Our dealers keep losing supermarket and warehouse contracts because we have no driverless floor scrubber-dryer. I'd like you to design one, for about 300 a year. It cleans a 750 mm path by itself at 1 m/s or better, carries 75 litres of clean water, holds 50 litres of dirty, and runs four hours on a 24 V supply rated at 2 kW. A cleaner must also be able to stand on it and drive it by hand; allow 1200 N for that. It works among shoppers, so it has to notice them and stop. We'll sell it to IEC 63327.

Driving itself, it may be 1.65 m long, 1.15 m wide and 1.3 m high at most. It has to turn round in a 2 m aisle and climb a 5 degree ramp with a full clean tank and nobody on it. Dealers move it on a tail lift, so keep it under 450 kg dry. It must use the dock we already sell: two sprung charging pads 240 mm apart, 152 mm above the floor, and a water nozzle on the centreline at 612 mm. Cleaners should change wear parts without tools. A dealer's mechanic must reach the battery and drive electronics without taking the tanks out.

Dealers will pay about €24,000, so material and labour have to stay under €14,000, and all the tooling together under €60,000. We're a sheet-metal and assembly firm. Our mill takes nothing larger than 1.25 by 1 m.

---

**What the brief comes to**

With 75 l aboard, a 400 kg machine weighs 475 kg. On a 5 degree ramp it needs 475 × 9.81 × sin 5° = 406 N of push. Four hours call for a big battery: 24 V × 240 Ah is 5.76 kWh. In lead-acid, at about 35 Wh/kg, that is 165 kg. The lithium iron phosphate pack weighs 60 kg, and the 105 kg of difference would take the machine to 505 kg, so lithium it is.

**Brushes that turn with the wheel**

The deck could sit between the axles. Its motors stand 218 mm above the floor and the deck lifts 60 mm, so the battery would start at 278 mm instead of 138. Everything above would rise with it, and the machine would be 1.31 m high. I put the deck round a single steered and driven front wheel instead, with two idle wheels behind. The battery then lies low between the rear wheels.

The deck must clear the wheel and stay round, so that it can turn under the body. Two 380 mm discs would sweep a radius of about 478 mm in missing the tyre. Three 254 mm discs, one ahead and two beside, sweep 392 mm. Pitched 248 mm sideways, they overlap by 6 mm and clean 2 × 248 + 254 = 750 mm. A side brush on a sprung arm reaches past the bumper and gives way to what it meets.

**Hanging and turning the head**

The head hangs on a 90 × 210 mm crossed roller ring under a 15 mm nose plate. The ring takes tilt as well as weight, and leaves its middle free for leads. A 20-tooth pinion turns an 80-tooth gear of module 3 through 135 degrees each way.

I estimate 2,300 N on the driven wheel with a full tank and the brushes up. Turning it on the spot takes about 40 N m, and dragging the deck round takes 441 N × 0.35 × 0.265 m = 41 N m. The servo gives 120 N m at the head, 240 at peak. Peak tooth force is 240 / 0.12 = 2,000 N. Over the 18 mm of shared tooth width that is about 116 MPa of bending in the pinion, which plain C45 bears, but some 720 MPa of pressure on the flanks, which it doesn't for long. Both gears are C45, and their teeth must be hardened, which the model has yet to call for.

**Grip, and the person on the back**

The 250 mm hub drive gives 72 N m, or 576 N at the floor, against the ramp's 406 N.

The step folds down behind the rear wheels. A rider of 1200 N on its pad stands 428 mm behind the axle and takes 1200 × 428 / 655 = 784 N off the driven wheel. So ridden speed is held to 0.6 m/s, and the lift then carries part of the deck to load the wheel. A rider between the axles would cure this, but the battery and tanks are there.

At the tread's edge, 300 mm from the hinge, the rider's moment is held over only 18.5 mm, so each pin sees 9.7 kN. That is 86 MPa of shear and 315 MPa of bending in a 12 mm shoulder, hence grade 12.9 screws sunk 30 mm into steel blocks. They yield at about 1,080 MPa, so one could even bear both shares.

**Pressing and lifting the deck**

Four links keep the deck level. A 1500 N screw actuator lifts it; its 90 mm stroke is 60 of lift, 20 of bristle wear and 10 of float. The lower pin runs in a slot, so when the machine drives itself the deck's own 45 kg presses the discs, without force control. With a rider aboard the lift takes up part of that weight by position alone, which is still to be tested. Each disc takes about 150 × 0.35 × 0.095 = 5 N m, and its motor gives 8. The discs hang on magnets.

**Picking the water up**

The squeegee is a curved aluminium channel with 961 mm of blade width, 105 mm beyond the path on each side. It trails from a pivot between two springs, with 5 degrees of swing each way, which is all the rear wheels leave it. Its knobs stand in open slots, so a caught bar pulls free. The rear blade hangs on pegs under a latched strap. Five hand knobs hold the front one, the outer two 22.5 degrees out: nearer the blade's ends they would meet the rear tyres when the squeegee swings.

**125 litres above the electronics**

Fifty litres of dirty room would end the run before 75 litres of clean water are used, so a second pump returns waste water through 50 and 30 micron filters. The vacuum's 15 kPa puts 0.015 × 710 × 320 = 3.4 kN on the waste tank's long side. That tank therefore has 8 mm walls, ribs and an arched shoulder; the clean tank has 5 mm. Kerbs on the steel tray lead leaks to drains clear of the electrics.

Tanks, computer and console sit in an upper body that hinges at the rear. Drained, it lifts on two 400 N gas struts and rests on a prop. Sliding the tanks off instead would mean parting their hoses to the frame.

**Flat plate and cheap moulds**

The tool budget decides the skins. An injection mould for a 1240 × 880 mm body would use it up by itself. Body, lower shell and tanks are rotomoulded in HDPE, and the covers vacuum formed in ABS. The chassis is laser-cut S235, welded and powder coated. At 1091 × 852 mm it fits the mill, so the ring's seat and the gearbox's pilot are cut together after welding. Small intricate pieces are printed in PA12.

**Seeing people**

A safety scanner on the head looks ahead wherever the wheel points. Eight ultrasonic sensors watch beneath its plane, and an air-pressure edge is the last resort. With the brushes down the driven wheel bears less, about 1,800 N, so the brake gives 0.3 × 1,800 / 475 = 1.14 m/s². From 1.1 m/s, and after 0.15 s of delay, the machine stops in about 0.7 m, inside a 1.04 m field. Down a 5 degree ramp only 1.14 − 0.86 = 0.28 m/s² is left and it needs 2.3 m, so both rear wheels must get spring-applied brakes too, with a hand release like the drive's for pushing it with a flat battery. The three wheels together bear some 4,000 N, all but the deck and squeegee, so it then slows at 0.3 × 4,000 / 475 − 0.86 = 1.67 m/s² and stops in about 0.5 m. A broken field removes only the wheel's torque and must set all three brakes; the stop button drops two contactors in series.

**Leads through a turning joint**

Leads and the water hose lie in a coil of one and three quarter turns above the swivel, then drop through the gear's 70 mm bore. The coil winds tighter or looser, so they bend and don't twist. The harnesses to the upper body run beside the battery and hang in a loop behind it.

**Building and servicing**

The frame takes its servo and pinion first, then the finished head from below. Squeegee carrier, step, electrics, shell, battery and wheels follow. The body is fitted out on a bench and hinged on, and the squeegee bar goes on last. The head's shroud parts in the middle, so the brush motors can be reached with the head in place.

**Check against the brief**

- Path 750 mm: met. In turns tighter than about 2.3 m radius the squeegee misses the outer edge. Shoppers could slip there, so 1.4 m before such turns, the length from brushes to squeegee, the computer shuts the water off and lifts the deck just clear of the floor, no higher, as its sensors rise with it. That stretch and the turn need another pass.
- Speed: met by gearing, 1.1 m/s.
- Tanks: drawn for 75 l and 52 l; to be tested by filling.
- 24 V: met. 2 kW: met by a limit. With every motor at its rating the machine would draw 129 A, or 3.1 kW, so the control board trims the drives over CAN and holds the total to 2,000 / 24 = 83 A, which may slow it on ramps.
- Four hours: in doubt; the mean draw must stay under 1.44 kW, and the vacuum (500 W) and three discs (5 N m at 270 rpm each) alone take 0.92 kW before losses, 1.09 with them. Pumps, side brush, lamps and electronics add up to 0.2 and rolling drag over 0.1, which leaves next to nothing for the drag of brushes and squeegee. The vacuum must be throttled or the battery enlarged, and the run then tested.
- Rider of 1200 N: step pins met; the rest of the step to be tested. The ridden stop, about 0.62 m from 0.6 m/s, is the weakest and also to be tested. It means 0.34 m/s² of braking, less than a 5 degree ramp's 0.86, so down a ramp a ridden machine wouldn't stop until it has the rear brakes.
- Size: met. 1.38 m long, 1.49 with the side brush turned forward; 1.03 m wide at worst; 1.17 m high.
- Turning in 2 m: met on geometry, about 1.72 m, at creeping speed.
- Ramp: push met, also with some 90 N of rolling drag added; at a friction of 0.3 the driven wheel grips with 540 N brushes down, less what the slope shifts to the rear wheels, so the computer must lift the deck to climb (690 N before that shift); grip on a wet ramp to be tested.
- Under 450 kg: not shown yet. 400 kg is a budget; the pieces' masses, rear brakes and scanner included, must be added up, then confirmed on the scales.
- Dock positions: met, with contacts 240 mm apart at 152 mm and the coupling central at 612 mm. The water coupling seals itself and has no cap, which would have to be taken off by hand before the dock could fill it.
- Wear parts without tools: met for the discs, the front blade and the splash skirt; to be tested for the rear blade, whose 6.6 mm end holes must stretch over 10 mm stud heads; missed for the side brush (a set screw). On the skirt, hand knobs could keep the air-pressure edge from tripping, so it hangs on pegs under a latched strap, and its end holes are open above, so that they slip onto the studs under their 10 mm heads. The latch stands 12 mm out from the steel band and the edge 19, which leaves 7 mm for the 3 to 5 that trip it. A magnetic hub must replace the side brush's set screw; its hold when the brush is knocked is to be tested.
- Access: met, with drained tanks: the body tilts 50 degrees.
- Noticing people and stopping: missed down a 5 degree ramp, where the stop overruns the field, and whenever it backs up, where no protective field is active. A second safety scanner must watch the rear, with fields that leave out the dock and, while the step's pad is pressed, the rider. Creeping forward on the level is covered: from 0.3 m/s it stops in 0.3 × 0.15 + 0.3² / (2 × 1.14) = 0.08 m, inside a 0.15 m field. The rest, and IEC 63327: to be tested.
- €14,000 and €60,000: not costed. Laser-cut plate, rotomoulding and vacuum forming serve them, but parts, labour, four rotomoulds and the tools for eight formed covers must be priced before release.
- 300 a year and the mill's size: met by the choice of processes and the frame's size.

Two smaller points are settled outside the drawings. The control board's lift drivers would overheat if a stalled actuator were held on, so the board cuts it off when its position feedback stands still. The large plates' edges come sharp from the laser, so they are rounded before coating.

**Blind behind, and one brake**

The model that follows still lacks the rear wheels' brakes, the rear scanner, the side brush's magnetic hub and the hardening of the swivel's gears. To be worked out are how the brakes and their hand release fit between wheel and frame, where the folding step doesn't hide the scanner, and how the hub drives the brush in the little room under its arm. The release waits for all four. The rear brakes also shorten the ridden stop.

design.py (build123d, millimetres) builds the pieces and their assembly, and ends with product, the parts list, where each made piece names the folder of its shop programs. Its other words: bodies: what moves as one, the first standing still; joins: how the copies of a body hold; joints: a tree, each at 0 in the pose drawn; stops: copies that meet at the end of a range; loops: pins that close a linkage; couples: gears, screws, belts and cables; rolls: how it runs on the floor; springs: their two ends; cables: drawn only; order: each copy with the way it comes from, and how far; show: about six seconds of the product at work; along: threaded on before the wire is fixed; carries: the load of its use; yearly: how many are made in a year; spec: the ratings, loads, sizes and flows of such a product; drives: what moves each axis; tools: tool points with their payload. Part 1 of 7:

FILE: design.py
"""Driverless floor scrubber-dryer, 750 mm path. +y is forward, y = 0 the rear face."""

import math
from bisect import bisect
from functools import cache
from itertools import accumulate

from build123d import *


# Skin: rows of height, rear, front, half width, fullness of the rear and of the front half of the plan
UPPER_ROWS = [(577, 0, 1240, 440, 4.5, 2.7), (700, 10, 1215, 428, 4.4, 2.7), (800, 26, 1160, 409, 4.2, 2.7), (870, 50, 1080, 383, 4.0, 2.7),
              (910, 77, 1010, 360, 3.8, 2.7), (947, 113, 920, 330, 3.6, 2.7), (976, 154, 820, 295, 3.4, 2.7), (1001, 208, 720, 250, 3.3, 2.7),
              (1021, 262, 615, 192, 3.2, 2.7), (1035, 305, 515, 125, 3.2, 2.7)]
LOWER_ROWS = [(110, -6, 1238, 446, 5.2, 2.7), (340, -5, 1238, 445, 4.9, 2.7), (567, 0, 1238, 440, 4.5, 2.7)]
WAIST = 0.42  # where the plan is widest, of its length
SEAM_Z, CROWN_Z, SHELL_TOP = UPPER_ROWS[0][0], UPPER_ROWS[-1][0], LOWER_ROWS[-1][0]
BODY_WALL, CLEAN_WALL, WASTE_WALL, COVER_WALL = 6, 5, 8, 3
SEAM_R, EDGE_R, SKIRT_R = 12, 13, 16
UNDERSIDE = [(-40, 125), (15, 125, 80), (100, 150, 100), (640, 150, 60), (880, 420, 100), (1300, 420)]
RECESS_X, RECESS_Y, RECESS_Z, RECESS_DRAFT = 273, 75, 492, 1.5
ARCH_R, ARCH_X = 125, 358
SHELL_TOP_OPENING = [(250, 48, 150), (345, 110, 100), (385, 250, 300), (390, 480, 900), (378, 700, 700), (345, 880, 500), (298, 1005, 200), (270, 1060, 150), (150, 1150, 200), (45, 1175, 150)]
SHELL_FLOOR_OPENING = [(302, 87, 8), (338, 130, 30), (338, 432, 10), (428, 432, 10), (428, 600, 600), (418, 750, 600), (396, 880, 500), (356, 1010, 400), (296, 1110, 300), (205, 1180, 300), (90, 1215, 250)]
BODY_FLOOR_OPENING = [(250, 70, 20), (283, 92, 200), (360, 130, 60), (395, 260, 200), (400, 480, 900), (390, 700, 900), (362, 945, 100), (290, 1070, 200), (160, 1165, 200), (50, 1190, 150)]
CONSOLE_WINDOW = [(150, 105, 25), (231, 145, 25), (231, 300, 15), (205, 300, 8), (205, 362, 15), (132, 362, 15), (132, 298, 10)]  # the vacuum motor comes out here
NOSE_WINDOW = [(126, 1051, 12), (126, 1169, 12)]  # the computer comes out here
LID_WINDOW = [(215, 596, 20), (215, 865, 60), (110, 925, 80)]
HOSE_D, HOSE_BORE, HOSE_X, HOSE_Z, HOSE_END_X, HOSE_BEND = 44, 38, -314, 828, 232, 90
HOSE_Y, HOSE_LEAN, DRAIN_Z, CLIP_X = 46, 3.5, 488, 205
GROOVE_W, NOTCH_Z, NOTCH_Y, NOTCH_R = 52, 519, 135, 21
GRIP_W, GRIP_Y = 220, 1195  # a notch in the shell's nose: both hands lift the body by its rim here, and stay clear when it shuts
POCKET_X, POCKET_Y, POCKET_Z, FILLER_Z = 55, 48, 666, 612
HINGE_X, HINGE_W, HINGE_Y, HINGE_Z, HINGE_FACE, TILT = 180, 80, -10, 572.5, -2, 50
HINGE_SCREW_Z, HINGE_SCREW_PITCH, TONGUE_W, TONGUE_T, TONGUE_SCREW_Y, TONGUE_SCREW_PITCH = 600, 48, 60, 8, 125, (32, 24)
KNUCKLE_R, HINGE_PIN_D, FLAP_T, FLAP_H = 7, 6, 5, 37

# Covers
CONSOLE_X, CONSOLE_FRONT, CONSOLE_FOOT = 255, 490, 866
CONSOLE_SLOPE = 19.5
SCREEN_AT, SCREEN_W, SCREEN_H, SCREEN_WINDOW = (0, 230, 1013), 242, 142, (228, 120)
STEERING_AT, STEERING_D, STEERING_KNOB_R = (208, 195, 997), 120, 52
COLUMN_D, COLUMN_BUSH, COLUMN_FLANGE, COLUMN_RISE = 12, 30, 46, 6  # the steering unit is clamped out to the rim of its conical seat
LIGHT_Z, LIGHT_L, LIGHT_H = 910, 435, 25
LIDAR_Y, LIDAR_D, LIDAR_H, LIDAR_Z = 398, 103, 72, 1098
PEDESTAL_TOP, PEDESTAL_SIZE, PEDESTAL_DRAFT, PEDESTAL_BORE = 1116, (126, 122), (16, 11), LIDAR_D + 2
POST_D, POST_FOOT, POST_PCD, POST_TOP, POST_FLANGE, PEDESTAL_PCD = 100, 140, 120, 6, 8, 126  # the post's screws lie outside the lidar
DOWEL_D, DOWEL_PITCH = 4, 88.9  # the lidar's two locating holes
STOP_XY, KEY_XY, TOGGLE_XY, BUTTON_XY = (-168, 332), (-193, 262), (168, 332), [(-190, 222), (-188, 193), (-186, 166), (-156, 284)]
HANDLE_X, HANDLE_Y, HANDLE_D, HANDLE_RISE, HANDLE_FOOT = 277, (160, 280), 16, 42, 30
SIDE_EDGE_X = 298
SIDE_OUTLINE = [(165, 1010), (130, 895, 30), (236, 824, 70), (266, 752, 300), (303, 672, 300), (364, 592, 12), (530, 592, 15), (505, 780, 300), (440, 915, 150), (345, 1010)]
POD_AT = (415, 312, 878)
NOSE_X, NOSE_Y, NOSE_FOOT, NOSE_POD_AT = 170, 1040, 600, (0, 1236, 820)
LID_X, LID_Y, LID_FOOT, LID_AXIS, LID_HINGE_W, LID_LEAF_W, LID_KNUCKLE_R, LID_OPEN = 285, 566, 922, (556, 1044), 110, 56, 8, 120  # open, the lid leans past its hinge
LID_PULL_Y, LID_LOCK_Y, PULL_WINDOW = 815, 898, (104, 44)
LENS_PITCH, CAMERA_SCREW_PITCH = 22, 48

# Frame
FRAME_X, SIDE_T, WALL_T, BEND_R = 272, 8, 6, 8
BASE_Z, BASE_T, BASE_FRONT = 130, 8, 478
EAR_RIB_X, EAR_RIB_T, EAR_RIB_H = (152, 236), 10, 18  # with two ribs under it, each ear bears the rider at 2 g with 130 MPa
REAR_Y, RAIL_FRONT, BULKHEAD_Y, SHELF_Z, SHELF_FRONT = 90, 146, 466, 446, 735
NOSE_Z, NOSE_T, FRAME_FRONT = 437, 15, 1075
TRAY_T = 4
FRAME_TOP, BAR_Z = SEAM_Z - TRAY_T, SHELL_TOP - BODY_WALL - SIDE_T
RAIL_Z = HINGE_Z - TONGUE_T / 2
MID_BAR, FRONT_BAR, BAR_W = (420, 470, 405), (322, 1035, 306), 50  # outer end, y, x of the screws; the middle bars stand outside the side plates, so that the battery lifts out forward
FRAME_OUT, FLOOR_Z, NOSE_TOP = FRAME_X + SIDE_T, BASE_Z + BASE_T, NOSE_Z + NOSE_T
LINK_T, BUSH_D, PIVOT_GAP = 8, 12, 1.5  # a link runs on a flanged bush 10 x 12 x 9, on a 10 mm shoulder
LUG_T, LUG_H, LUG_X, ACTUATOR_PIN_L = 5, 25, 9.5, 30
SLOT_H, FLOAT = 30, 20  # at work an actuator's pin stands halfway down its slot, so that deck and squeegee follow the floor under their own weight
PROP_AT, PROP_L, PROP_W, PROP_REST_Y, LANYARD_AT = (565, 530), 420, 24, 900, (-372, 540)
PROP_STOP = Vector(MID_BAR[1] + BAR_W / 2 - PROP_AT[0], BAR_Z + SIDE_T - PROP_AT[1])
PROP_OPEN = round(math.degrees(math.atan2(PROP_STOP.Y, PROP_STOP.X) - math.asin(PROP_W / 2 / PROP_STOP.length)), 1)  # past centre: the body's weight presses it onto the middle bar
PROP_TIP = Vector(PROP_AT[0] + PROP_L * math.cos(math.radians(PROP_OPEN)) - HINGE_Y, PROP_AT[1] + PROP_L * math.sin(math.radians(PROP_OPEN)) - HINGE_Z)
PROP_SOCKET = (FRAME_OUT + PIVOT_GAP + LINK_T / 2, round(HINGE_Y + PROP_TIP.length))
# Shut, two gas struts bear 330 of the drained body's 380 N m: unlatched, it lifts with 40 N at the nose, rises by itself from 15 degrees, and stays up while the prop is set
STRUT_X, STRUT_FOOT, STRUT_HEAD, STRUT_STROKE = FRAME_X - 15, (425, 175), (325, 548), 300
# The body's latch falls in by itself. A rider who hangs on the handle with all of 1200 N loads its pin with 440 N, of the 1200 N that it is rated for
BODY_LATCH_AT, BODY_LATCH_PLAY, LATCH_LUG_T, HOOK_T, HOOK_RAMP = (1124, 538), 0.5, 12, 10, 20
PLUNGER_D, PLUNGER_THREAD, PLUNGER_PIN, PLUNGER_TRAVEL = 16, 26, 10, 8  # index plunger M16 x 1.5
TILT_SWITCH_X, TILT_SWITCH_GAP = -140, 5  # the switch drops out when the tray has risen 3 mm
TILT_SWITCH_REACH = FRAME_TOP - TILT_SWITCH_GAP - BAR_Z
FLAP_Y, FLAP_SCREWS = 420, [(375, 130), (410, 130)]

# Wheels
WHEEL_Y, WHEEL_D, WHEEL_X, WHEEL_W, RIM_D, SPOKES = 285, 220, 368, 60, 190, 6
AXLE_D, AXLE_IN, AXLE_THREAD, JOURNAL_D, BEARING_D, BEARING_W, BEARING_GAP = 40, 200, 22, 25, 52, 15, 14  # bearing 6205
DRIVE_D, DRIVE_W, DRIVE_PCD, SHIM_T = 250, 80, 56, 0.5  # the drive slides into its fork with 1 mm to spare, which two shims take up

# Swivel and head
HEAD_Y, SWIVEL = 940, 135
COIL_R, COIL_TOP, COIL_PITCH, COIL_TURN = 66, 542, 35, 630  # the coil of leads over the swivel
RING_ID, RING_OD, RING_H, RING_PCI, RING_PCO, RING_SCREWS = 90, 210, 25, 112, 187, 12  # crossed roller ring, size RU148X
SEAT_D, SEAT_DEPTH, SEAT_BORE, PILOT_D = RING_OD + 0.04, 3, 160, 50.02  # ring seat and gearbox pilot, cut in one set-up after welding
MODULE, GEAR_TEETH, PINION_TEETH, GEAR_W, GEAR_BOSS, BACKLASH, CABLE_BORE = 3, 80, 20, 24, 2, 0.2, 70
PINION_Y, SERVO_BOLTS = HEAD_Y - MODULE * (GEAR_TEETH + PINION_TEETH) // 2, 70
SHAFT_D, KEY_W, KEY_TO = 20, 6, 12.8  # key 6 x 6, DIN 6885
RING_Z = NOSE_Z + SEAT_DEPTH - RING_H
GEAR_Z = RING_Z - GEAR_BOSS - GEAR_W
PINION_Z, PINION_H, WASHER_T = GEAR_Z + 6, 31, 4
GUARD_RADII, GUARD_H, GUARD_T, GUARD_POSTS = (127, 56), 44, 2, [(-44, PINION_Y), (44, PINION_Y)]
CROWN_T, LEG_X, LEG_T = 12, 70, 10
FORK_TOP, LEG_OUT = GEAR_Z - GUARD_T, LEG_X + LEG_T
FORK_Z = FORK_TOP - CROWN_T
DECK_Z, DECK_T, DECK_R, DECK_REAR, DECK_LIFT, BRUSH_WEAR = 72, 6, 398, -190, 60, 20
DECK_TOP = DECK_Z + DECK_T
LINK_REAR, LINK_FRONT, LINK_Z, LIFT_Y = -70, 110, (180, 260), 165
LINK_L, LINK_DROP = math.hypot(LINK_FRONT - LINK_REAR, DECK_LIFT / 2), math.degrees(math.atan2(DECK_LIFT / 2, LINK_FRONT - LINK_REAR))
DISC_D, DISC_PITCH, DISC_ORBIT, MOTOR_PCD = 254, 248, 265, 116
DISCS = [(-DISC_PITCH, round(math.sqrt(DISC_ORBIT ** 2 - DISC_PITCH ** 2))), (0, DISC_ORBIT), (DISC_PITCH, round(math.sqrt(DISC_ORBIT ** 2 - DISC_PITCH ** 2)))]
NOZZLES = [(-230, 180), (-95, 290), (230, 180)]
HUB_Z, HUB_SPIGOT, HUB_FLATS, HUB_H, HUB_SEAT, MAGNET_R, MAGNET_SEAT = 32, 56, 46, 34, 16, 39, 12.1
SIDE_BRUSH_AT, SIDE_BRUSH_D, WORM_HOLES = (408, -108), 230, [(x, y) for x in (-15, 15) for y in (-13, 35)]
# The side brush trails on a sprung arm: 25 to 60 N on its hub swing it 16 mm inside the safety edge; its shaft bears 1480 N there
SIDE_PIVOT, SIDE_SWING, SIDE_MOTOR_TURN, SIDE_SHAFT_D, SIDE_SHAFT_Z, SIDE_BAY_X = (330, -10), 28, 10, 10, 38, 352
SIDE_TAIL_L, SIDE_TAIL_ANGLE, SIDE_ARM_TOP = 60, 180 + SIDE_SWING / 2, DECK_Z - PIVOT_GAP
SIDE_SPRING_D, SIDE_SPRING_WIRE, SIDE_SPRING_COILS, SIDE_SPRING_FREE, SIDE_SPRING_L = 16, 2, 34, 98, 130  # inside its hooks; 48 N hold the arm out with 2.8 N m, against the brush's 1.5
SHROUD_R, SHROUD_REAR, SHROUD_Z, SHROUD_POSTS = 343, -170, 245, [(-250, -90), (250, -90), (-165, 225), (165, 225)]
SHROUD_OPENING, SHROUD_SEAM, SHROUD_GROMMET, SHROUD_LEAD_Z = [(112, -135, 20), (112, 140, 30), (70, 200, 30)], 1, 14, 25
BAND_T, BAND_Z, BAND_H, BAND_ANGLE, SKIRT_Z, SKIRT_H, SKIRT_SCREW_Z = 5, 40, 82, 88, 4, 58, 51
SKIRT_PEG_ANGLES, SKIRT_STUD_ANGLE, EDGE_SIZE, AIR_ANGLE = range(-56, 57, 28), 84, (19, 40), 82.5
GUIDE_D, GUIDE_BEHIND, GUIDE_ANGLES, GUIDE_POST_H = 60, 10, (-78, -66, 66, 78), 45  # the safety edge trips at 3 to 5 mm; the rollers bear only when it is squeezed further
GUIDE_R = DECK_R + BAND_T + EDGE_SIZE[0] - GUIDE_BEHIND - GUIDE_D / 2
BUMPER_SONAR_ANGLES, BUMPER_SONAR_Z, BUMPER_SONAR_L = [a + side * 2 for a in (-36, -12, 12, 36) for side in (-1, 1)], 135, 26  # four pairs, under the top of a pallet or a person who lies on the floor
BROW_ANGLE, BROW_TOP, SONAR_BOX_AT, SONAR_BOX_SIZE, SONAR_BOX_FEET = 44, 152, (0, 372), (96, 28, 32), 110
SONAR_BOX_POSTS = [(x, 0) for x in range(-35, 36, 10)]
LASER_WEB, LASER_Y, LASER_Z, LAMP_X, BRACKET_T, BRACKET_SCREWS = 203, 265, 319, 82, 3, [(-16, 168), (16, 168)]
BRACKET_GROMMET, BRACKET_GROMMET_Z = 32, 354
MANIFOLD_AT, SWITCH_AT, LAMP_SCREW_PITCH = (-150, -20), (150, -20), 20
ACTUATOR_IN, CROWN_LUG_H = 195, 12  # pin to pin, drawn in; its stroke of 90 is the deck's lift, the brushes' wear and half the float

# Squeegee
ARC_Y, BAR_R, BAR_WIDE, BAR_FOOT, BAR_TOP, BAR_WALL, BAR_ANGLE = 1035, 1040, 50, 22, 56, 6, 26.5
BLADE_T, BLADE_H, BLADE_ANGLE, STRAP_T, STRAP_Z, STRAP_SCREW_Z = 4, 54, 27.4, 1.5, 26, 38
PEG_ANGLES, FRONT_STRAP_ANGLES, BLADE_NOTCHES = range(-18, 19, 9), (-22.5, -13, 0, 13, 22.5), range(-21, 22, 6)
PEG_D, STUD_ANGLE, LATCH_ANGLE, STRAP_EYE = 6, 25.6, 24.5, 10.5  # the rear strap hooks on one stud, and a latch draws it to the other with 600 N: 0.57 N a mm all along the blade
PORT_Y, PORT_BORE, PORT_SCREW_X, KNOB_AT, LEVEL_AT = 20, 32, 40, (100, 24), (188, 37)
MOUNT_T, ROLLER_D, ROLLER_AT, CASTOR_D, CASTOR_AT, FRONT_CASTOR_AT = 6, 75, (432, 76), 40, (365, 16), (190, 125)
ROLLER_HUB, ROLLER_H, STRAP_TAB = 10, 28, (1.1, 12)  # the tab under each end roller: degrees along the strap, drop
OUTRIGGER_SCREWS, BLADE_SET = [(364, 87), (404, 104)], 3  # the blades lay over by this much before the castors carry
ARM_AT, ARM_X, ARM_PIN_X, ARM_STROKE, ARM_ACTUATOR_L = (365, 95), 130, 70, 33, 235
MOUNT_TOP, ARM_PIN_Y = BAR_TOP + MOUNT_T, REAR_Y + WALL_T + LUG_H
SWING_Y, SWING, SWING_GUIDE, SWING_GUIDE_L = 320, 5, (95, 82), 12  # the bar trails from this pivot; the rear wheels leave it no more swing
CARRIER_Z = MOUNT_TOP + PIVOT_GAP
CARRIER_TOP = CARRIER_Z + LINK_T
CENTRING_AT, CENTRING_D, CENTRING_WIRE, CENTRING_COILS, CENTRING_FREE = (152, 80), 13, 2, 36, 150
CENTRING_L, CENTRING_ROD_L = ARM_X - WALL_T / 2, 296
ELBOW_Z, HOOD_X, HOOD_Z, HOOD_SCREW = 200, 78, 255, (44, 238)
RISER_ANGLE, RISER_BOW_AT, RISER_BOW_R = 30, (-145, 355), 100  # the elbow inside the rear wall points up, so that its hose follows the tilted body in a wide bow

# Step
STEP_AXIS, STEP_Y, STEP_T, STEP_FOOT, STEP_TOP, STEP_NOTCH = (42, 170), 22, 3, 198, 482, (85, 268)
BLOCK_X, BLOCK_L, BLOCK_SIZE, BLOCK_CORNER, BLOCK_BOLTS, BLOCK_THREAD = 148, 87, (40, 50), 8, (29, 58), 15
STEP_PIN_D, STEP_PIN_SUNK = 12, 30  # shoulder screw 12 x 40, in a flanged bush 12 x 14 x 9
CHEEK_X, CHEEK_R, TREAD_T, MAT_T, RIB_Z = BLOCK_X + BLOCK_L + PIVOT_GAP, 17, 4, 3, (290, 440)
STEP_X, TREAD_Y = CHEEK_X + LINK_T, STEP_AXIS[0] + CHEEK_R
SONAR_AT, SONAR_FACE_D, STEP_STOP_AT = (186, 408), 14, (200, 402)
CONTACT_AT, CONTACT_SIZE, CONTACT_PITCH, CONTACT_SUNK, COUNTERSINK_D = (120, 152), (48, 20, 6), 22, 2, 13.5  # the dock's contacts stand still, each in a holder of its own on a hinge block
HOLDER_X, HOLDER_Z, HOLDER_FACE, HOLDER_WALL = 92, (139, STEP_FOOT - 4), 7, 6
HOLDER_SCREW_Z, HOLDER_SCREW_PITCH, EYE_X, EYE_H = 173, 14, 72, 20  # the step's leads cross its hinge through an eye on the axis
GAS_X, GAS_FOOT, GAS_HEAD = -STEP_X - 15, (20, 158), (42, 435)
PAD_Z, PAD_SIZE, PAD_LEAD, STEP_SWITCH_AT, STEP_SWITCH_REACH, SWITCH_L = 355, (330, 130, 7), (-150, 310), (-30, 445), 28, 48

# Tanks and electrics
TANK_Y, TANK_L, TANK_H, TANK_OUT, TANK_SHOULDER, TANK_EDGE, TANK_IN = 228, 710, 320, 354, 155, 16, 5
CLEAN_ROWS = [(0, 378, TANK_H), (520, 378, TANK_H), (700, 352, TANK_H), (812, 296, 250)]  # along the tank, its outer side, its height
WASTE_EDGE, FLUTE_W, FLUTE_DEPTH, ROOF_FLUTE_DEPTH, FLUTE_DRAFT, FLUTE_LAND = 22, 26, 20, 12, 32, 30
SIDE_FLUTE_Y, FLOOR_FLUTE_Y, END_FLUTE_X = range(122, 623, 100), range(172, 573, 100), -174
MOUTH_D, WASTE_MOUTH_D, WASTE_MOUTH, CLEAN_MOUTH, FILTERS, CLAMP_Y = 100, 160, (-120, 700), (120, 825), [(70, 650), (168, 650)], (303, 850)
VACUUM_AT, VACUUM_H, VACUUM_HORN, AIR_AT, RISER_AT, INLET_Z = (-250, 152), 208, (95, -42, 150), (-174, 590), (WASTE_MOUTH[0], 150), 854
BASKET_D, BASKET_H, SEAT_L = 140, 150, 22
INLET_L = WASTE_MOUTH[1] - BASKET_D / 2 - 1 - TANK_Y
DRAIN_Y, OUTLETS, FULL_FLOATS, LOW_FLOAT = 295, [(-56, 635), (130, 614)], [(-48, 595), (40, 560)], (215, 635)
FILL_AT, OVERFLOW_AT, RETURN_AT = (42, FILLER_Z), (205, 864), (FILTERS[0][0], 470)
KERB_X, KERB_H, STOP_W, STOP_H, KERB_EARS, TANK_PLAY = 378, 14, 50, 40, (85, 300), 2
FRONT_STOPS, SIDE_STOPS_Y, TIE_ROD_L = [(-280, TANK_L), (-85, TANK_L), (70, CLEAN_ROWS[-1][0]), (220, CLEAN_ROWS[-1][0])], (400, 700), 350
TRAY_OUTLINE = [(262, 58, 10), (282, 88, 10), (372, 100, 50), (415, 240, 200), (427, 480, 900), (418, 720, 900), (386, 950, 300), (312, 1088, 250), (172, 1190, 250), (55, 1220, 200)]
TRAY_GROMMET, FLOOR_GROMMET, RIB_GROMMET, FILTER_HOLE = 60, 32, 16, 80
TRAY_SCREWS, HARNESS_HOLE, COMPUTER_Y = [(385, 185), (412, 420), (402, 720), (334, 1020)], (85, 182), 1110
WATER_HOLE, OVERFLOW_HOLE, EXHAUST_HOLE, SCUPPERS = (-40, 164), (298, 200), (326, 155), [(372, 250), (380, 560), (335, 960)]
WELL_X, WELL_Y, WELL_W, WELL_SPLAY, WELL_H, WELL_DRAIN = 30, 76, 160, 20, 60, (150, 16)  # two kerbs fence in the hose joints that lie under water, and lead to a slot
WELL_L, HARNESS_SLEEVE_H, HOSE_SLEEVE_H = (TANK_Y - TANK_PLAY - TRAY_T - WELL_Y) / math.cos(math.radians(WELL_SPLAY)), 40, 20
COMPUTER_SIZE, COMPUTER_FEET, COMPUTER_RISE, SOCKET_Z, SOCKET_L, ROOF_POST_L, ROOF_T = (200, 110, 55), (220, 90), 10, 30, 6, 65, 2
SOCKETS = {name: -81 + 18 * k for k, name in enumerate(("camera 4", "camera 3", "camera 2", "camera 1", "screen", "lidar", "scanner", "12 V", "CAN", "safety"))}
BATTERY_Y, BATTERY_SIZE, BATTERY_FEET, LANE_X = 340, (380, 240, 320), (404, 180), 230  # the harnesses run in a lane on each side of it
BATTERY_POSTS = {"minus": (40, -85), "plus": (120, -85), "CAN": (-50, 85), "key": (-50, -85)}
DRIVES_X, DRIVES_Y, BOARD_AT, BOARD_SIZE, BOARD_HOLES = (25, 120, 215), 610, (-155, 565), (160, 100), (150, 90)
REAR_PLUGS = {"supply": -61, "squeegee lift": -39, "light bar": -30, "waste float": -21, "clean float": -12, "steering": -3, "direction": 6, "buttons": 15, "right sonar": 24, "left sonar": 33, "full float": 43, "computer": 54, "drives": 63}
FRONT_PLUGS = {"feed pump": -44, "return pump": -30, "valve": -16, "deck lift": -2, "side brush": 12, "headlights": 26}
PLUG_Y = 40
BOX_W, BOX_H, BOX_L, BOX_Y = 180, 60, 215, 615
RELAY_AT, CONVERTER_AT, PUMPS, VALVE_AT = (-194, 675), (-112, 675), [(-200, 935), (-200, 800)], (200, 950)
RELAY_POSTS = {name: (-37.5 + 15 * (k // 3), 20 * (k % 3 - 1)) for k, name in enumerate((
    "pad", "step", "stop", "reset", "override", "status", "supply", "contactor 1", "contactor 2", "bumper", "sonars", "scanner", "fields", "tilt", "torque off", "wheel speed", "swivel angle"))}
WALL_UNITS, WALL_UNIT_PITCH = {"Battery fuses": [(215, 515)], "Contactor": [(215, 440), (215, 365)], "Drive fuses": [(215, 290)], "Charge diode": [(120, 440)]}, 70

CLEAR = {3: 3.4, 4: 4.5, 5: 5.5, 6: 6.6, 8: 9, 10: 11, 12: 13.5}
PITCH = {3: 0.5, 4: 0.7, 5: 0.8, 6: 1, 8: 1.25, 10: 1.5, 12: 1.75, 16: 1.5, 18: 1, 22: 1}
UP = (Align.CENTER, Align.CENTER, Align.MIN)
DOWN = (Align.CENTER, Align.CENTER, Align.MAX)
CUT = Mode.SUBTRACT


# ---------------------------------------------------------------- sketch and feature helpers

def sin(degrees):
    return math.sin(math.radians(degrees))


def cos(degrees):
    return math.cos(math.radians(degrees))


def tan(degrees):
    return math.tan(math.radians(degrees))


def profile(points):
    """The face inside a polygon; a third number rounds that corner."""
    corners = []
    for before, here, after in zip([points[-1], *points], points, [*points[1:], points[0]]):
        p = Vector(*here[:2])
        a, b = (Vector(*before[:2]) - p).normalized(), (Vector(*after[:2]) - p).normalized()
        if len(here) > 2 and here[2]:
            half = a.get_angle(b) / 2
            corners.append([p + a * (here[2] / tan(half)), p + (a + b).normalized() * (here[2] / sin(half) - here[2]), p + b * (here[2] / tan(half))])
        else:
            corners.append([p])
    edges = []
    for here, after in zip(corners, [*corners[1:], corners[0]]):
        edges += [Edge.make_three_point_arc(*here)] if len(here) > 1 else []
        edges += [Edge.make_line(here[-1], after[0])] if (here[-1] - after[0]).length > 1e-6 else []
    face = Face(Wire(edges))
    return face if face.normal_at().Z > 0 else -face


def outline(points, mode=Mode.ADD):
    add(profile(points), mode=mode)


def both(points):
    """The points and their mirror images, in order round an outline."""
    return [*points, *((-p[0], *p[1:]) for p in reversed(points))]


def holes(d, points):
    with Locations(*points):
        Circle(d / 2, mode=CUT)


def circle_of(d, count, start=0, centre=(0, 0)):
    return [(centre[0] + d / 2 * cos(start + 360 * k / count), centre[1] + d / 2 * sin(start + 360 * k / count)) for k in range(count)]


def corners_of(w, h, centre=(0, 0)):
    return [(centre[0] + i * w / 2, centre[1] + j * h / 2) for i in (-1, 1) for j in (-1, 1)]


def pair(pitch, centre=(0, 0)):
    return [(centre[0] + side * pitch / 2, centre[1]) for side in (-1, 1)]


def beside(line, gap):
    """The line moved gap to its left, with its radii."""
    moved = []
    for k, here in enumerate(line):
        ways = [(Vector(*b[:2]) - Vector(*a[:2])).normalized() for a, b in zip(line[max(k - 1, 0):k + 1], line[max(k - 1, 0) + 1:k + 2])]
        left = Vector(0, 0, 1).cross(ways[0] + ways[-1]).normalized()
        p = Vector(*here[:2]) + left * (gap / Vector(0, 0, 1).cross(ways[0]).dot(left))
        moved.append((p.X, p.Y, here[2] - math.copysign(1, ways[0].cross(ways[-1]).Z) * gap if len(here) > 2 else 0))
    return moved


def band(line, thickness):
    """The section of a bent sheet, which lies to the left of the line."""
    return [*line, *reversed(beside(line, thickness))]


def turned(points, mode=Mode.ADD):
    """Revolves (radius, z) points about z, into the part being built."""
    add(Solid.revolve(Plane.XZ * profile(points), 360, Axis.Z), mode=mode)


def drill(d, places, depth, above=0):
    """Flat-ended holes down the z axis of each place."""
    with Locations(*(place * Pos(0, 0, above) * Rot(0, 0, 90) for place in places)):
        Cylinder(d / 2, depth + above, align=DOWN, mode=CUT)


def tap(d, places, depth):
    """Blind threads, with the tap drill's run-out and point."""
    core, deep = (d - PITCH[d]) / 2, depth + 3 * PITCH[d]
    hole = Solid.revolve(Plane.XZ * profile([(0, 0), (d / 2, 0), (d / 2, -depth), (core, -depth), (core, -deep), (0, -deep - 0.6 * core)]), 360, Axis.Z)
    add([place * hole for place in places], mode=CUT)


def facing(point, way, x=None):
    way = Vector(way).normalized()
    x = Vector(x or ((1, 0, 0) if abs(way.X) < 0.8 else (0, 1, 0)))
    return Plane(point, x_dir=x - way * x.dot(way), z_dir=way).location


def boss(w, h, drafts, depth, corner, edge, grow=0):
    """A drafted pad with its face on z = grow; drafts lean its -x, +x, -y and +y flanks."""
    (left, right, back, front) = [(size / 2 + grow * tan(45 - draft / 2), tan(draft) * (depth + grow)) for size, draft in zip((w, w, h, h), drafts)]
    with BuildPart() as pad:
        with BuildSketch(Plane.XZ):
            outline([(-left[0], grow), (right[0], grow), (sum(right), -depth), (-sum(left), -depth)])
        extrude(amount=h + 3 * depth, both=True)
        with BuildSketch(Plane.YZ):
            outline([(-back[0], grow), (front[0], grow), (sum(front), -depth), (-sum(back), -depth)])
        extrude(amount=w + 3 * depth, both=True, mode=Mode.INTERSECT)
        flanks = [e for e in pad.edges() if e.bounding_box().size.Z > 1]
        if corner == edge:
            fillet(flanks + pad.faces().sort_by(Axis.Z)[-1].edges(), corner + grow)
        else:
            fillet(flanks, corner + grow)
            fillet(pad.faces().sort_by(Axis.Z)[-1].edges(), edge + grow)
    return pad.part


def round_boss(d, draft, depth, grow=0):
    r = d / 2 + grow * tan(45 - draft / 2)
    return Solid.revolve(Plane.XZ * profile([(0, grow), (r, grow, 4 + grow), (r + tan(draft) * (depth + grow), -depth), (0, -depth)]), 360, Axis.Z)


def ring_sector(r, thickness, angle):
    """A strip's plan, from radius r outward, angle to each side of +y."""
    arcs = [Edge.make_three_point_arc(*((q * sin(a), q * cos(a)) for a in (-angle, 0, angle))) for q in (r, r + thickness)]
    face = Face(Wire([*arcs, *(Edge.make_line(arcs[0] @ end, arcs[1] @ end) for end in (0, 1))]))
    return face if face.normal_at().Z > 0 else -face


def radial(r, angles, z, way=1):
    return [facing((r * sin(a), r * cos(a), z), (way * sin(a), way * cos(a), 0)) for a in angles]


def teeth(count):
    """An involute spur gear's face, with a tooth on +x."""
    pitch_r = MODULE * count / 2
    base_r, root_r, tip_r = pitch_r * cos(20), pitch_r - 1.25 * MODULE, pitch_r + MODULE
    involute = lambda r: math.degrees(math.tan(a := math.acos(min(base_r / r, 1))) - a)
    half = lambda r: 90 / count - math.degrees(BACKLASH / 2 / pitch_r) + involute(pitch_r) - involute(r)
    low = max(base_r, root_r + 0.2 * MODULE)
    flank = [(low, half(low)), (pitch_r, half(pitch_r)), (tip_r, half(tip_r))]
    foot, edges = half(low) + math.degrees(0.1 * MODULE / root_r) * (low > base_r), []
    for k in range(count):
        at = lambda r, a: (r * cos(a + 360 * k / count), r * sin(a + 360 * k / count))
        up, down = [at(r, -a) for r, a in flank], [at(r, a) for r, a in reversed(flank)]
        edges += [Edge.make_line(at(root_r, -foot), up[0]), Edge.make_three_point_arc(*up), Edge.make_line(up[2], down[0]), Edge.make_three_point_arc(*down),
                  Edge.make_line(down[2], at(root_r, foot)), Edge.make_line(at(root_r, foot), at(root_r, 360 / count - foot))]
    return Face(Wire(edges))


# ---------------------------------------------------------------- the skin

def row_at(rows, t):
    """The row at t, from 0 to 1, on a smooth curve through the rows."""
    steps = [math.hypot(b[0] - a[0], b[3] - a[3], (b[1] - a[1] + a[2] - b[2]) / 3) for a, b in zip(rows, rows[1:])]
    rates = [[(v - u) / h for u, v in zip(a, b)] for a, b, h in zip(rows, rows[1:], steps)]
    slopes = [rates[0], *([(p * h + q * g) / (g + h) for p, q in zip(a, b)] for a, b, g, h in zip(rates, rates[1:], steps, steps[1:])), rates[-1]]
    run = [0, *accumulate(steps)]
    k = min(bisect(run, t * run[-1]), len(steps)) - 1
    u, h = (t * run[-1] - run[k]) / steps[k], steps[k]
    return [(1 + 2 * u) * (1 - u) ** 2 * a + u * (1 - u) ** 2 * h * p + u * u * (3 - 2 * u) * b + u * u * (u - 1) * h * q for a, b, p, q in zip(rows[k], rows[k + 1], slopes[k], slopes[k + 1])]


def plan_point(row, turn):
    z, rear, front, half, rear_fullness, front_fullness = row
    waist = rear + (front - rear) * WAIST
    n, reach = (front_fullness, front - waist) if cos(turn) > 0 else (rear_fullness, waist - rear)
    r = (abs(sin(turn) / half) ** n + abs(cos(turn) / reach) ** n) ** (-1 / n)
    return Vector(r * sin(turn), waist + r * cos(turn), z)


@cache
def skin(upper=True, out=0):
    """The upper or lower body as a solid, or the solid that stands out from it by out."""
    rows, count = (UPPER_ROWS, 13) if upper else (LOWER_ROWS, 4)
    if out:
        face, rings = skin_face(upper), []
        for i in range(count):
            ring = [face.position_at(j / 40, i / (count - 1)) + face.normal_at(j / 40, i / (count - 1)) * out for j in range(40)]
            level = {0: rows[0][0], count - 1: rows[-1][0] + out * upper}.get(i)
            rings.append([Vector(p.X, p.Y, level or p.Z) for p in ring])
    else:
        rings = [[plan_point(row_at(rows, i / (count - 1)), turn) for turn in range(0, 360, 9)] for i in range(count)]
    return Solid.make_loft([Wire([Edge.make_spline(ring, periodic=True, parameters=list(range(len(ring) + 1)))]) for ring in rings])


def skin_face(upper=True):
    return max(skin(upper).faces(), key=lambda face: face.area)


def on_skin(start, way, x=None):
    """The place where a ray from outside meets the upper body, with z along the normal."""
    point, normal = min(skin_face().find_intersection_points(Axis(start, way)), key=lambda hit: (hit[0] - Vector(start)).length)
    return facing(point, normal, x)


def from_top(x, y):
    return on_skin((x, y, 1200), (0, 0, -1))


def from_rear(x, z):
    return on_skin((x, -100, z), (0, 1, 0))


def from_front(x, z):
    return on_skin((x, 1400, z), (0, -1, 0))


def from_side(side, y, z):
    return on_skin((side * 600, y, z), (-side, 0, 0))


def lifted(places, by):
    return [place * Pos(0, 0, by) for place in places]


SCREEN = Location(SCREEN_AT, (CONSOLE_SLOPE, 0, 0))
STEERING = Location(STEERING_AT, (CONSOLE_SLOPE, 0, 0))
STOP, KEY, TOGGLE, *BUTTONS = lifted([from_top(*p) for p in (STOP_XY, KEY_XY, TOGGLE_XY, *BUTTON_XY)], COVER_WALL + 2.5)
CONSOLE_SEATS = [(STOP, 22.5, 40), (KEY, 22.5, 36), (TOGGLE, 12.2, 24), *((place, 12.2, 17) for place in BUTTONS)]  # place, hole, flat
LID_PULL, LID_LOCK = lifted([from_top(0, LID_PULL_Y), from_top(0, LID_LOCK_Y)], COVER_WALL + 2.5)
CONSOLE_FIXINGS = [from_rear(-243, 878), from_rear(0, 878), from_rear(243, 878), *(from_top(*p) for p in both([(243, 318), (240, 465)])), from_top(-243, 178)]
SIDE_FIXINGS = {side: [from_side(side, *p) for p in ((158, 910), (226, 944), (292, 740), (328, 668), (410, 905), (385, 612), (505, 612))] for side in (1, -1)}
NOSE_FIXINGS = [from_front(*p) for p in both([(150, 622), (150, 845)])]
POST_FIXINGS = [Pos(x, y, CROWN_Z) for x, y in circle_of(POST_PCD, 4, 0, (0, LIDAR_Y))]
PEDESTAL_FIXINGS = [Pos(x, y, CROWN_Z + POST_FLANGE) for x, y in circle_of(PEDESTAL_PCD, 2, 135, (0, LIDAR_Y))]
BASE_FIXINGS = [from_top(*p) for p in both([(x, LID_AXIS[0] - 18) for x in (36, 48)])]
LEAF_FIXINGS = [from_top(*p) for p in both([(18, y) for y in (612, 636)])]
SKIN_INSERTS = [*CONSOLE_FIXINGS, *SIDE_FIXINGS[1], *SIDE_FIXINGS[-1], *NOSE_FIXINGS, *POST_FIXINGS, *BASE_FIXINGS]
TRAY_FIXINGS = [facing((x, y, SEAM_Z), (0, 0, -1)) for x, y in both(TRAY_SCREWS)]
HANDLE_FEET = [from_top(-HANDLE_X, y) for y in HANDLE_Y]
HINGE_FIXINGS = [facing((x, HINGE_FACE, HINGE_SCREW_Z), (0, -1, 0)) for side in (1, -1) for x, _ in pair(HINGE_SCREW_PITCH, (side * HINGE_X, 0))]
FILLER = facing((0, POCKET_Y, FILLER_Z), (0, -1, 0))
LIGHT, LIGHT_LEAD = from_rear(0, LIGHT_Z + 4), from_rear(190, LIGHT_Z)
LIDAR_LEAD = Pos(52, LIDAR_Y + 30, CROWN_Z)
POD_LEADS = [from_side(side, *POD_AT[1:]) for side in (1, -1)]
SIDE_FRAME, NOSE_FRAME = Plane.YZ, Plane((0, 0, 0), x_dir=(-1, 0, 0), z_dir=(0, 1, 0))
POD, NOSE_POD = facing(POD_AT, (1, 0, 0)), facing(NOSE_POD_AT, (0, 1, 0), (-1, 0, 0))
NOSE_CAMERAS = [NOSE_POD, NOSE_POD * Pos(0, -32, 0) * Rot(45, 0, 0) * Pos(0, -26, 0)]
GROOVE = Plane((0, HOSE_Y, SEAM_Z), x_dir=(1, 0, 0), z_dir=(0, -cos(HOSE_LEAN), sin(HOSE_LEAN)))
HOSE_RISE = (HOSE_Z - SEAM_Z) / cos(HOSE_LEAN)
CLIP_SEAT = GROOVE.location * Pos(CLIP_X, HOSE_RISE, -HOSE_D / 2)


# ---------------------------------------------------------------- frame

def make_side_plate():
    bar_rear, bar_front = MID_BAR[1] - BAR_W / 2 - 0.1, MID_BAR[1] + BAR_W / 2 + 0.1
    with BuildPart() as plate:
        with BuildSketch():
            outline([(REAR_Y, 124, 4), (WHEEL_Y - 65, 124, 20), (WHEEL_Y - 35, 72, 25), (WHEEL_Y + 35, 72, 25), (WHEEL_Y + 65, 124, 20), (BASE_FRONT + 4, 124, 4), (BASE_FRONT + 4, 215, 40),
                     (660, NOSE_Z - 10, 60), (FRAME_FRONT, NOSE_Z - 10, 10), (FRAME_FRONT, BAR_Z, 4), (1000, BAR_Z, 4), (1000, FRAME_TOP, 4), (bar_front, FRAME_TOP), (bar_front, BAR_Z),
                     (bar_rear, BAR_Z), (bar_rear, FRAME_TOP), (REAR_Y, FRAME_TOP, 4)])
            holes(6, [STRUT_FOOT])
            holes(16, [STRUT_HEAD])  # the driver's way to the strut's upper pin
            holes(AXLE_D + 0.4, [(WHEEL_Y, WHEEL_D / 2)])
            holes(8, [PROP_AT, (PROP_REST_Y, PROP_AT[1] - PROP_W / 2 - 6.5)])
        extrude(amount=SIDE_T)
    return plate.part


BLOCK_FIXINGS = both([(BLOCK_X + x, STEP_AXIS[0]) for x in BLOCK_BOLTS])
TONGUE_FIXINGS = both(corners_of(*TONGUE_SCREW_PITCH, (HINGE_X, TONGUE_SCREW_Y)))


def make_base_plate():
    with BuildPart() as plate:
        with BuildSketch():
            outline(both([(BLOCK_X, REAR_Y - 6, 6), (BLOCK_X, 10, 4), (FRAME_X, 6, 4), (FRAME_X, BASE_FRONT)]))
            holes(CLEAR[12], BLOCK_FIXINGS)
            holes(8, corners_of(*BATTERY_FEET, (0, BATTERY_Y)))
            with Locations((ARM_PIN_X + 2, ARM_PIN_Y + 2)):
                RectangleRounded(60, 44, 10, mode=CUT)
            holes(FLOOR_GROMMET, [(-ARM_PIN_X, ARM_PIN_Y)])  # the way of the step's leads
        extrude(amount=BASE_T)
    return plate.part


def make_ear_rib():
    with BuildPart() as rib:
        with BuildSketch():
            outline([(16, 0), (22, -EAR_RIB_H, 6), (170, -EAR_RIB_H, 30), (230, -5, 3), (230, 0)])
        extrude(amount=EAR_RIB_T)
    return rib.part


def make_rear_wall():
    wall = lambda points: [facing((x, 0, z - FLOOR_Z), (0, -1, 0)) for x, z in points]
    with BuildPart() as sheet:
        with BuildSketch(Plane.YZ):
            outline(band([(RAIL_FRONT - REAR_Y, RAIL_Z - FLOOR_Z), (0, RAIL_Z - FLOOR_Z, BEND_R + WALL_T), (0, 0)], WALL_T))
        extrude(amount=FRAME_X, both=True)
        drill(42.5, wall([(0, ELBOW_Z)]), WALL_T)
        drill(14, wall(both([HOOD_SCREW])), WALL_T)  # the driver's way to the hood's screws
        drill(6, wall(both([STEP_STOP_AT])), WALL_T)
        drill(5, wall(p for places in WALL_UNITS.values() for at in places for p in pair(WALL_UNIT_PITCH, at)), WALL_T)
        drill(18, wall([STEP_SWITCH_AT]), WALL_T)
        drill(60, [Pos(RISER_AT[0], RISER_AT[1] - REAR_Y, RAIL_Z - FLOOR_Z)], WALL_T)  # the suction hose's way
        drill(6, [Pos(x, y - REAR_Y, RAIL_Z - FLOOR_Z) for x, y in TONGUE_FIXINGS], WALL_T)
    return sheet.part


def fore_and_aft(pitch, centre):
    return [(centre[0], centre[1] + side * pitch / 2) for side in (-1, 1)]


DRIVE_FIXINGS = [p for x in DRIVES_X for p in fore_and_aft(146, (x, DRIVES_Y))]
MODULE_FIXINGS = fore_and_aft(76, RELAY_AT) + fore_and_aft(76, CONVERTER_AT)
BOX_FIXINGS = corners_of(BOX_W + 24, BOX_L - 30, (BOARD_AT[0], BOX_Y))
PUMP_FIXINGS = [p for pump in PUMPS for p in pair(80, pump)] + pair(60, VALVE_AT)


def make_bulkhead():
    shelf = lambda points: [Pos(x, y - BULKHEAD_Y, SHELF_Z - FLOOR_Z) for x, y in points]
    with BuildPart() as sheet:
        with BuildSketch(Plane.YZ):
            outline(band([(SHELF_FRONT - BULKHEAD_Y, SHELF_Z - FLOOR_Z), (0, SHELF_Z - FLOOR_Z, BEND_R + WALL_T), (0, 0)], WALL_T))
        extrude(amount=FRAME_X, both=True)
        drill(5, shelf(DRIVE_FIXINGS + MODULE_FIXINGS + BOX_FIXINGS), WALL_T)
        drill(3, shelf(corners_of(*BOARD_HOLES, BOARD_AT)), WALL_T)
    return sheet.part


RING_FIXINGS, GEARBOX_FIXINGS = circle_of(RING_PCO, RING_SCREWS, 180 / RING_SCREWS, (0, HEAD_Y)), corners_of(SERVO_BOLTS, SERVO_BOLTS, (0, PINION_Y))


def nose_plate_blank(pilot=PILOT_D):
    with BuildPart() as plate:
        with BuildSketch():
            outline(both([(FRAME_X, SHELF_FRONT), (FRAME_X, FRAME_FRONT - 8)]))
            holes(SEAT_BORE, [(0, HEAD_Y)])
            holes(pilot, [(0, PINION_Y)])
            holes(CLEAR[8], GEARBOX_FIXINGS)
            holes(5, PUMP_FIXINGS)
        extrude(amount=NOSE_T)
    return plate.part


def make_nose_plate():
    with BuildPart() as plate:
        add(nose_plate_blank())
        drill(SEAT_D, [facing((0, HEAD_Y, 0), (0, 0, -1))], SEAT_DEPTH)
        drill(8, [Pos(x, y, NOSE_T) for x, y in RING_FIXINGS], NOSE_T)
    return plate.part


def make_middle_bar():
    with BuildPart() as bar:
        with BuildSketch():
            outline([(FRAME_X, -BAR_W / 2), (MID_BAR[0], -BAR_W / 2, 15), (MID_BAR[0], BAR_W / 2, 15), (FRAME_X, BAR_W / 2)])
            holes(5, [(MID_BAR[2], 0)])
        extrude(amount=SIDE_T)
    return bar.part


def make_front_bar():
    with BuildPart() as bar:
        with BuildSketch():
            RectangleRounded(2 * FRONT_BAR[0], BAR_W, 15)
            holes(5, pair(2 * FRONT_BAR[2]))
            holes(18, [(TILT_SWITCH_X, 0)])
        extrude(amount=SIDE_T)
    return bar.part


def make_latch_hook():
    """It sits on the front bar's edge; as the body shuts, the ramp pushes the latch's pin back."""
    edge, seat, top = FRONT_BAR[1] + BAR_W / 2, BAR_Z + SIDE_T, FRAME_TOP - 2
    nose, catch = BODY_LATCH_AT[0] - PLUNGER_THREAD - 1, BODY_LATCH_AT[1] + PLUNGER_PIN / 2 + BODY_LATCH_PLAY
    with BuildPart() as hook:
        with BuildSketch():
            outline([(FRONT_BAR[1], seat), (edge, seat), (edge, catch, 6), (nose, catch), (nose, catch + 2), (nose - (top - catch - 2) * tan(HOOK_RAMP), top, 2), (FRONT_BAR[1], top, 4)])
        extrude(amount=HOOK_T)
    return hook.part


def make_latch_lug():
    drop = FRAME_TOP - BODY_LATCH_AT[1]
    with BuildPart() as lug:
        with BuildSketch():
            outline(both([(18, -17, 14), (28, drop)]))
            holes(PLUNGER_D, [(0, 0)])
        extrude(amount=LATCH_LUG_T)
    return lug.part


def eye_lug(height, hole, thickness):
    with BuildPart() as lug:
        with BuildSketch():
            outline(both([(15, 0), (10, height + 10, 9)]))
            holes(hole, [(0, height)])
        extrude(amount=thickness)
    return lug.part


def make_actuator_lug():
    return eye_lug(LUG_H, 6.3, LUG_T)


def make_crown_lug():
    return eye_lug(CROWN_LUG_H, 6.3, LUG_T)


def make_strut_lug():
    return eye_lug(FRAME_TOP - STRUT_HEAD[1], 6, SIDE_T)


def make_centring_lug():
    return eye_lug(CENTRING_AT[1] - MOUNT_TOP, 8.5, WALL_T)


def make_slotted_lug():
    with BuildPart() as lug:
        with BuildSketch():
            outline(both([(15, 0), (11, SLOT_H + 11, 9)]))
            with Locations((0, SLOT_H - FLOAT / 2)):
                SlotCenterToCenter(FLOAT, 6.3, 90, mode=CUT)
        extrude(amount=LUG_T)
    return lug.part


def make_arm_lug():
    with BuildPart() as lug:
        with BuildSketch():
            outline(both([(28, BASE_Z - ARM_AT[1]), (14, -15, 13)]))
            holes(8, [(0, 0)])
        extrude(amount=SIDE_T)
    return lug.part

def make_spring_lug():
    with BuildPart() as lug:
        with BuildSketch():
            outline(both([(12, FLOOR_Z - GAS_FOOT[1]), (11, 11, 10)]))
            holes(6, [(0, 0)])
        extrude(amount=WALL_T)
    return lug.part


def make_flap_holder():
    with BuildPart() as holder:
        with BuildSketch():
            outline([(FRAME_OUT, 124), (FRAME_OUT + 60, 114), (426, 114, 6), (426, 146, 6), (FRAME_OUT, 146)])
            holes(5, FLAP_SCREWS)
        extrude(amount=LUG_T)
    return holder.part


def make_splash_flap():
    with BuildPart() as flap:
        with BuildSketch():
            outline([(358, 12, 5), (430, 12, 5), (452, 55, 5), (428, 144, 5), (358, 144, 5)])
            holes(CLEAR[5], FLAP_SCREWS)
        extrude(amount=4)
    return flap.part


def link(length, width):
    with BuildPart() as bar:
        with BuildSketch():
            with Locations((length / 2, 0)):
                SlotCenterToCenter(length, width)
            holes(BUSH_D, [(0, 0)])
        extrude(amount=LINK_T)
    return bar.part


def make_prop_rod():
    return link(PROP_L, PROP_W)


# ---------------------------------------------------------------- rear wheels

AXLE_L, JOURNAL_L = WHEEL_X - AXLE_IN, 2 * BEARING_W + BEARING_GAP


def make_stub_axle():
    end = AXLE_L + JOURNAL_L - 0.5
    with BuildPart() as axle:
        turned([(0, 0), (AXLE_D / 2 - 1, 0), (AXLE_D / 2, 1), (AXLE_D / 2, AXLE_L - 10), (16, AXLE_L - 4), (16, AXLE_L), (JOURNAL_D / 2, AXLE_L), (JOURNAL_D / 2, end - 1), (JOURNAL_D / 2 - 1, end), (0, end)])
        tap(10, [Pos(0, 0, end)], AXLE_THREAD)
    return axle.part


def make_bearing_spacer():
    with BuildPart() as spacer:
        turned([(12.75, 0), (16, 0), (16, BEARING_GAP), (12.75, BEARING_GAP)])
    return spacer.part


def spoke_window():
    return profile([(44, -13, 6), (72, -28, 8), (82, 0, 40), (72, 28, 8), (44, 13, 6)])


def rim_blank():
    seat, r = BEARING_D / 2 - 0.012, RIM_D / 2  # N7: the outer rings turn under the load
    with BuildPart() as blank:
        turned([(seat + 0.5, 0), (r - 1, 0), (r, 1), (r, WHEEL_W - 1), (r - 1, WHEEL_W), (r - 7, WHEEL_W), (r - 10, JOURNAL_L), (seat + 0.5, JOURNAL_L), (seat, JOURNAL_L - 0.5),
                (seat, JOURNAL_L - BEARING_W), (23, JOURNAL_L - BEARING_W), (23, BEARING_W), (seat, BEARING_W), (seat, 0.5)])
    return blank.part


def make_wheel_rim():
    with BuildPart() as rim:
        add(rim_blank())
        with BuildSketch():
            with PolarLocations(0, SPOKES):
                add(spoke_window())
        extrude(amount=WHEEL_W, mode=CUT)
    return rim.part


def make_tyre():
    with BuildPart() as tyre:
        turned([(RIM_D / 2, 1), (RIM_D / 2 - 1, 0), (WHEEL_D / 2, 0, 8), (WHEEL_D / 2, WHEEL_W, 8), (RIM_D / 2 - 1, WHEEL_W), (RIM_D / 2, WHEEL_W - 1)])
    return tyre.part


# ---------------------------------------------------------------- swivel and fork

def keyway(z0, z1):
    with Locations((KEY_TO / 2, 0, z0)):
        Box(KEY_TO, KEY_W, z1 - z0, align=UP, mode=CUT)


def gear_blank():
    r, top = MODULE * (GEAR_TEETH / 2 + 1), GEAR_W + GEAR_BOSS
    with BuildPart() as blank:
        turned([(CABLE_BORE / 2 + 2, 0), (r, 0), (r, GEAR_W), (68, GEAR_W, 1), (68, top), (RING_ID / 2 - 0.03, top), (RING_ID / 2 - 0.03, top + 4), (RING_ID / 2 - 1, top + 5),
                (CABLE_BORE / 2 + 2, top + 5), (CABLE_BORE / 2, top + 3), (CABLE_BORE / 2, 2)])
    return blank.part


def make_swivel_gear():
    with BuildPart() as gear:
        with BuildSketch():
            add(teeth(GEAR_TEETH))
        extrude(amount=GEAR_W + GEAR_BOSS + 5)
        add(gear_blank(), mode=Mode.INTERSECT)
        drill(CLEAR[8], [Pos(x, y, GEAR_W + GEAR_BOSS) for x, y in circle_of(RING_PCI, RING_SCREWS, 180 / RING_SCREWS)], GEAR_W + GEAR_BOSS)
    return gear.part


def pinion_blank(bore=SHAFT_D):
    r = MODULE * (PINION_TEETH / 2 + 1)
    with BuildPart() as blank:
        turned([(bore / 2, 0), (r, 0), (r, GEAR_W), (18, GEAR_W), (18, PINION_H), (SHAFT_D / 2 + 0.5, PINION_H), (bore / 2, PINION_H - 0.5 - (SHAFT_D - bore) / 2)])
    return blank.part


def make_pinion():
    with BuildPart() as pinion:
        with BuildSketch():
            add(teeth(PINION_TEETH))
        extrude(amount=PINION_H)
        add(pinion_blank(), mode=Mode.INTERSECT)
        keyway(0, PINION_H)
    return pinion.part


def make_gear_guard():
    (big, small), centres, flat = GUARD_RADII, HEAD_Y - PINION_Y, 5
    lean = math.degrees(math.asin((big - small) / centres))
    with BuildPart() as guard:
        with BuildSketch():
            outline(band([(0.5, big), (flat + big * tan(45 + lean / 2), big, big), (flat + small * tan(45 - lean / 2), -centres - small, small), (0.5, -centres - small)], GUARD_T))
        extrude(amount=GUARD_H)
    return guard.part


def make_guard_post():
    return post(12, GUARD_H, 5)


def make_guard_floor():
    (big, small), centres = GUARD_RADII, HEAD_Y - PINION_Y
    with BuildPart() as plate:
        with BuildSketch():
            outline(both([(40, -centres - small - GUARD_T, 50), (103, -90, 4)]))
            holes(2 * big, [(0, 0)])
            with Locations((0, 20 - centres)):
                SlotCenterToCenter(40, 28, 90, mode=CUT)  # slides past the pinion's washer
            holes(CLEAR[5], [(x, y - HEAD_Y) for x, y in GUARD_POSTS])
        extrude(amount=GUARD_T)
    return plate.part


def make_gear_disc():
    with BuildPart() as disc:
        with BuildSketch():
            Circle(GUARD_RADII[0] + 4)
            holes(CABLE_BORE + 6, [(0, 0)])
            holes(CLEAR[8], circle_of(RING_PCI, RING_SCREWS, 180 / RING_SCREWS))
        extrude(amount=GUARD_T)
    return disc.part
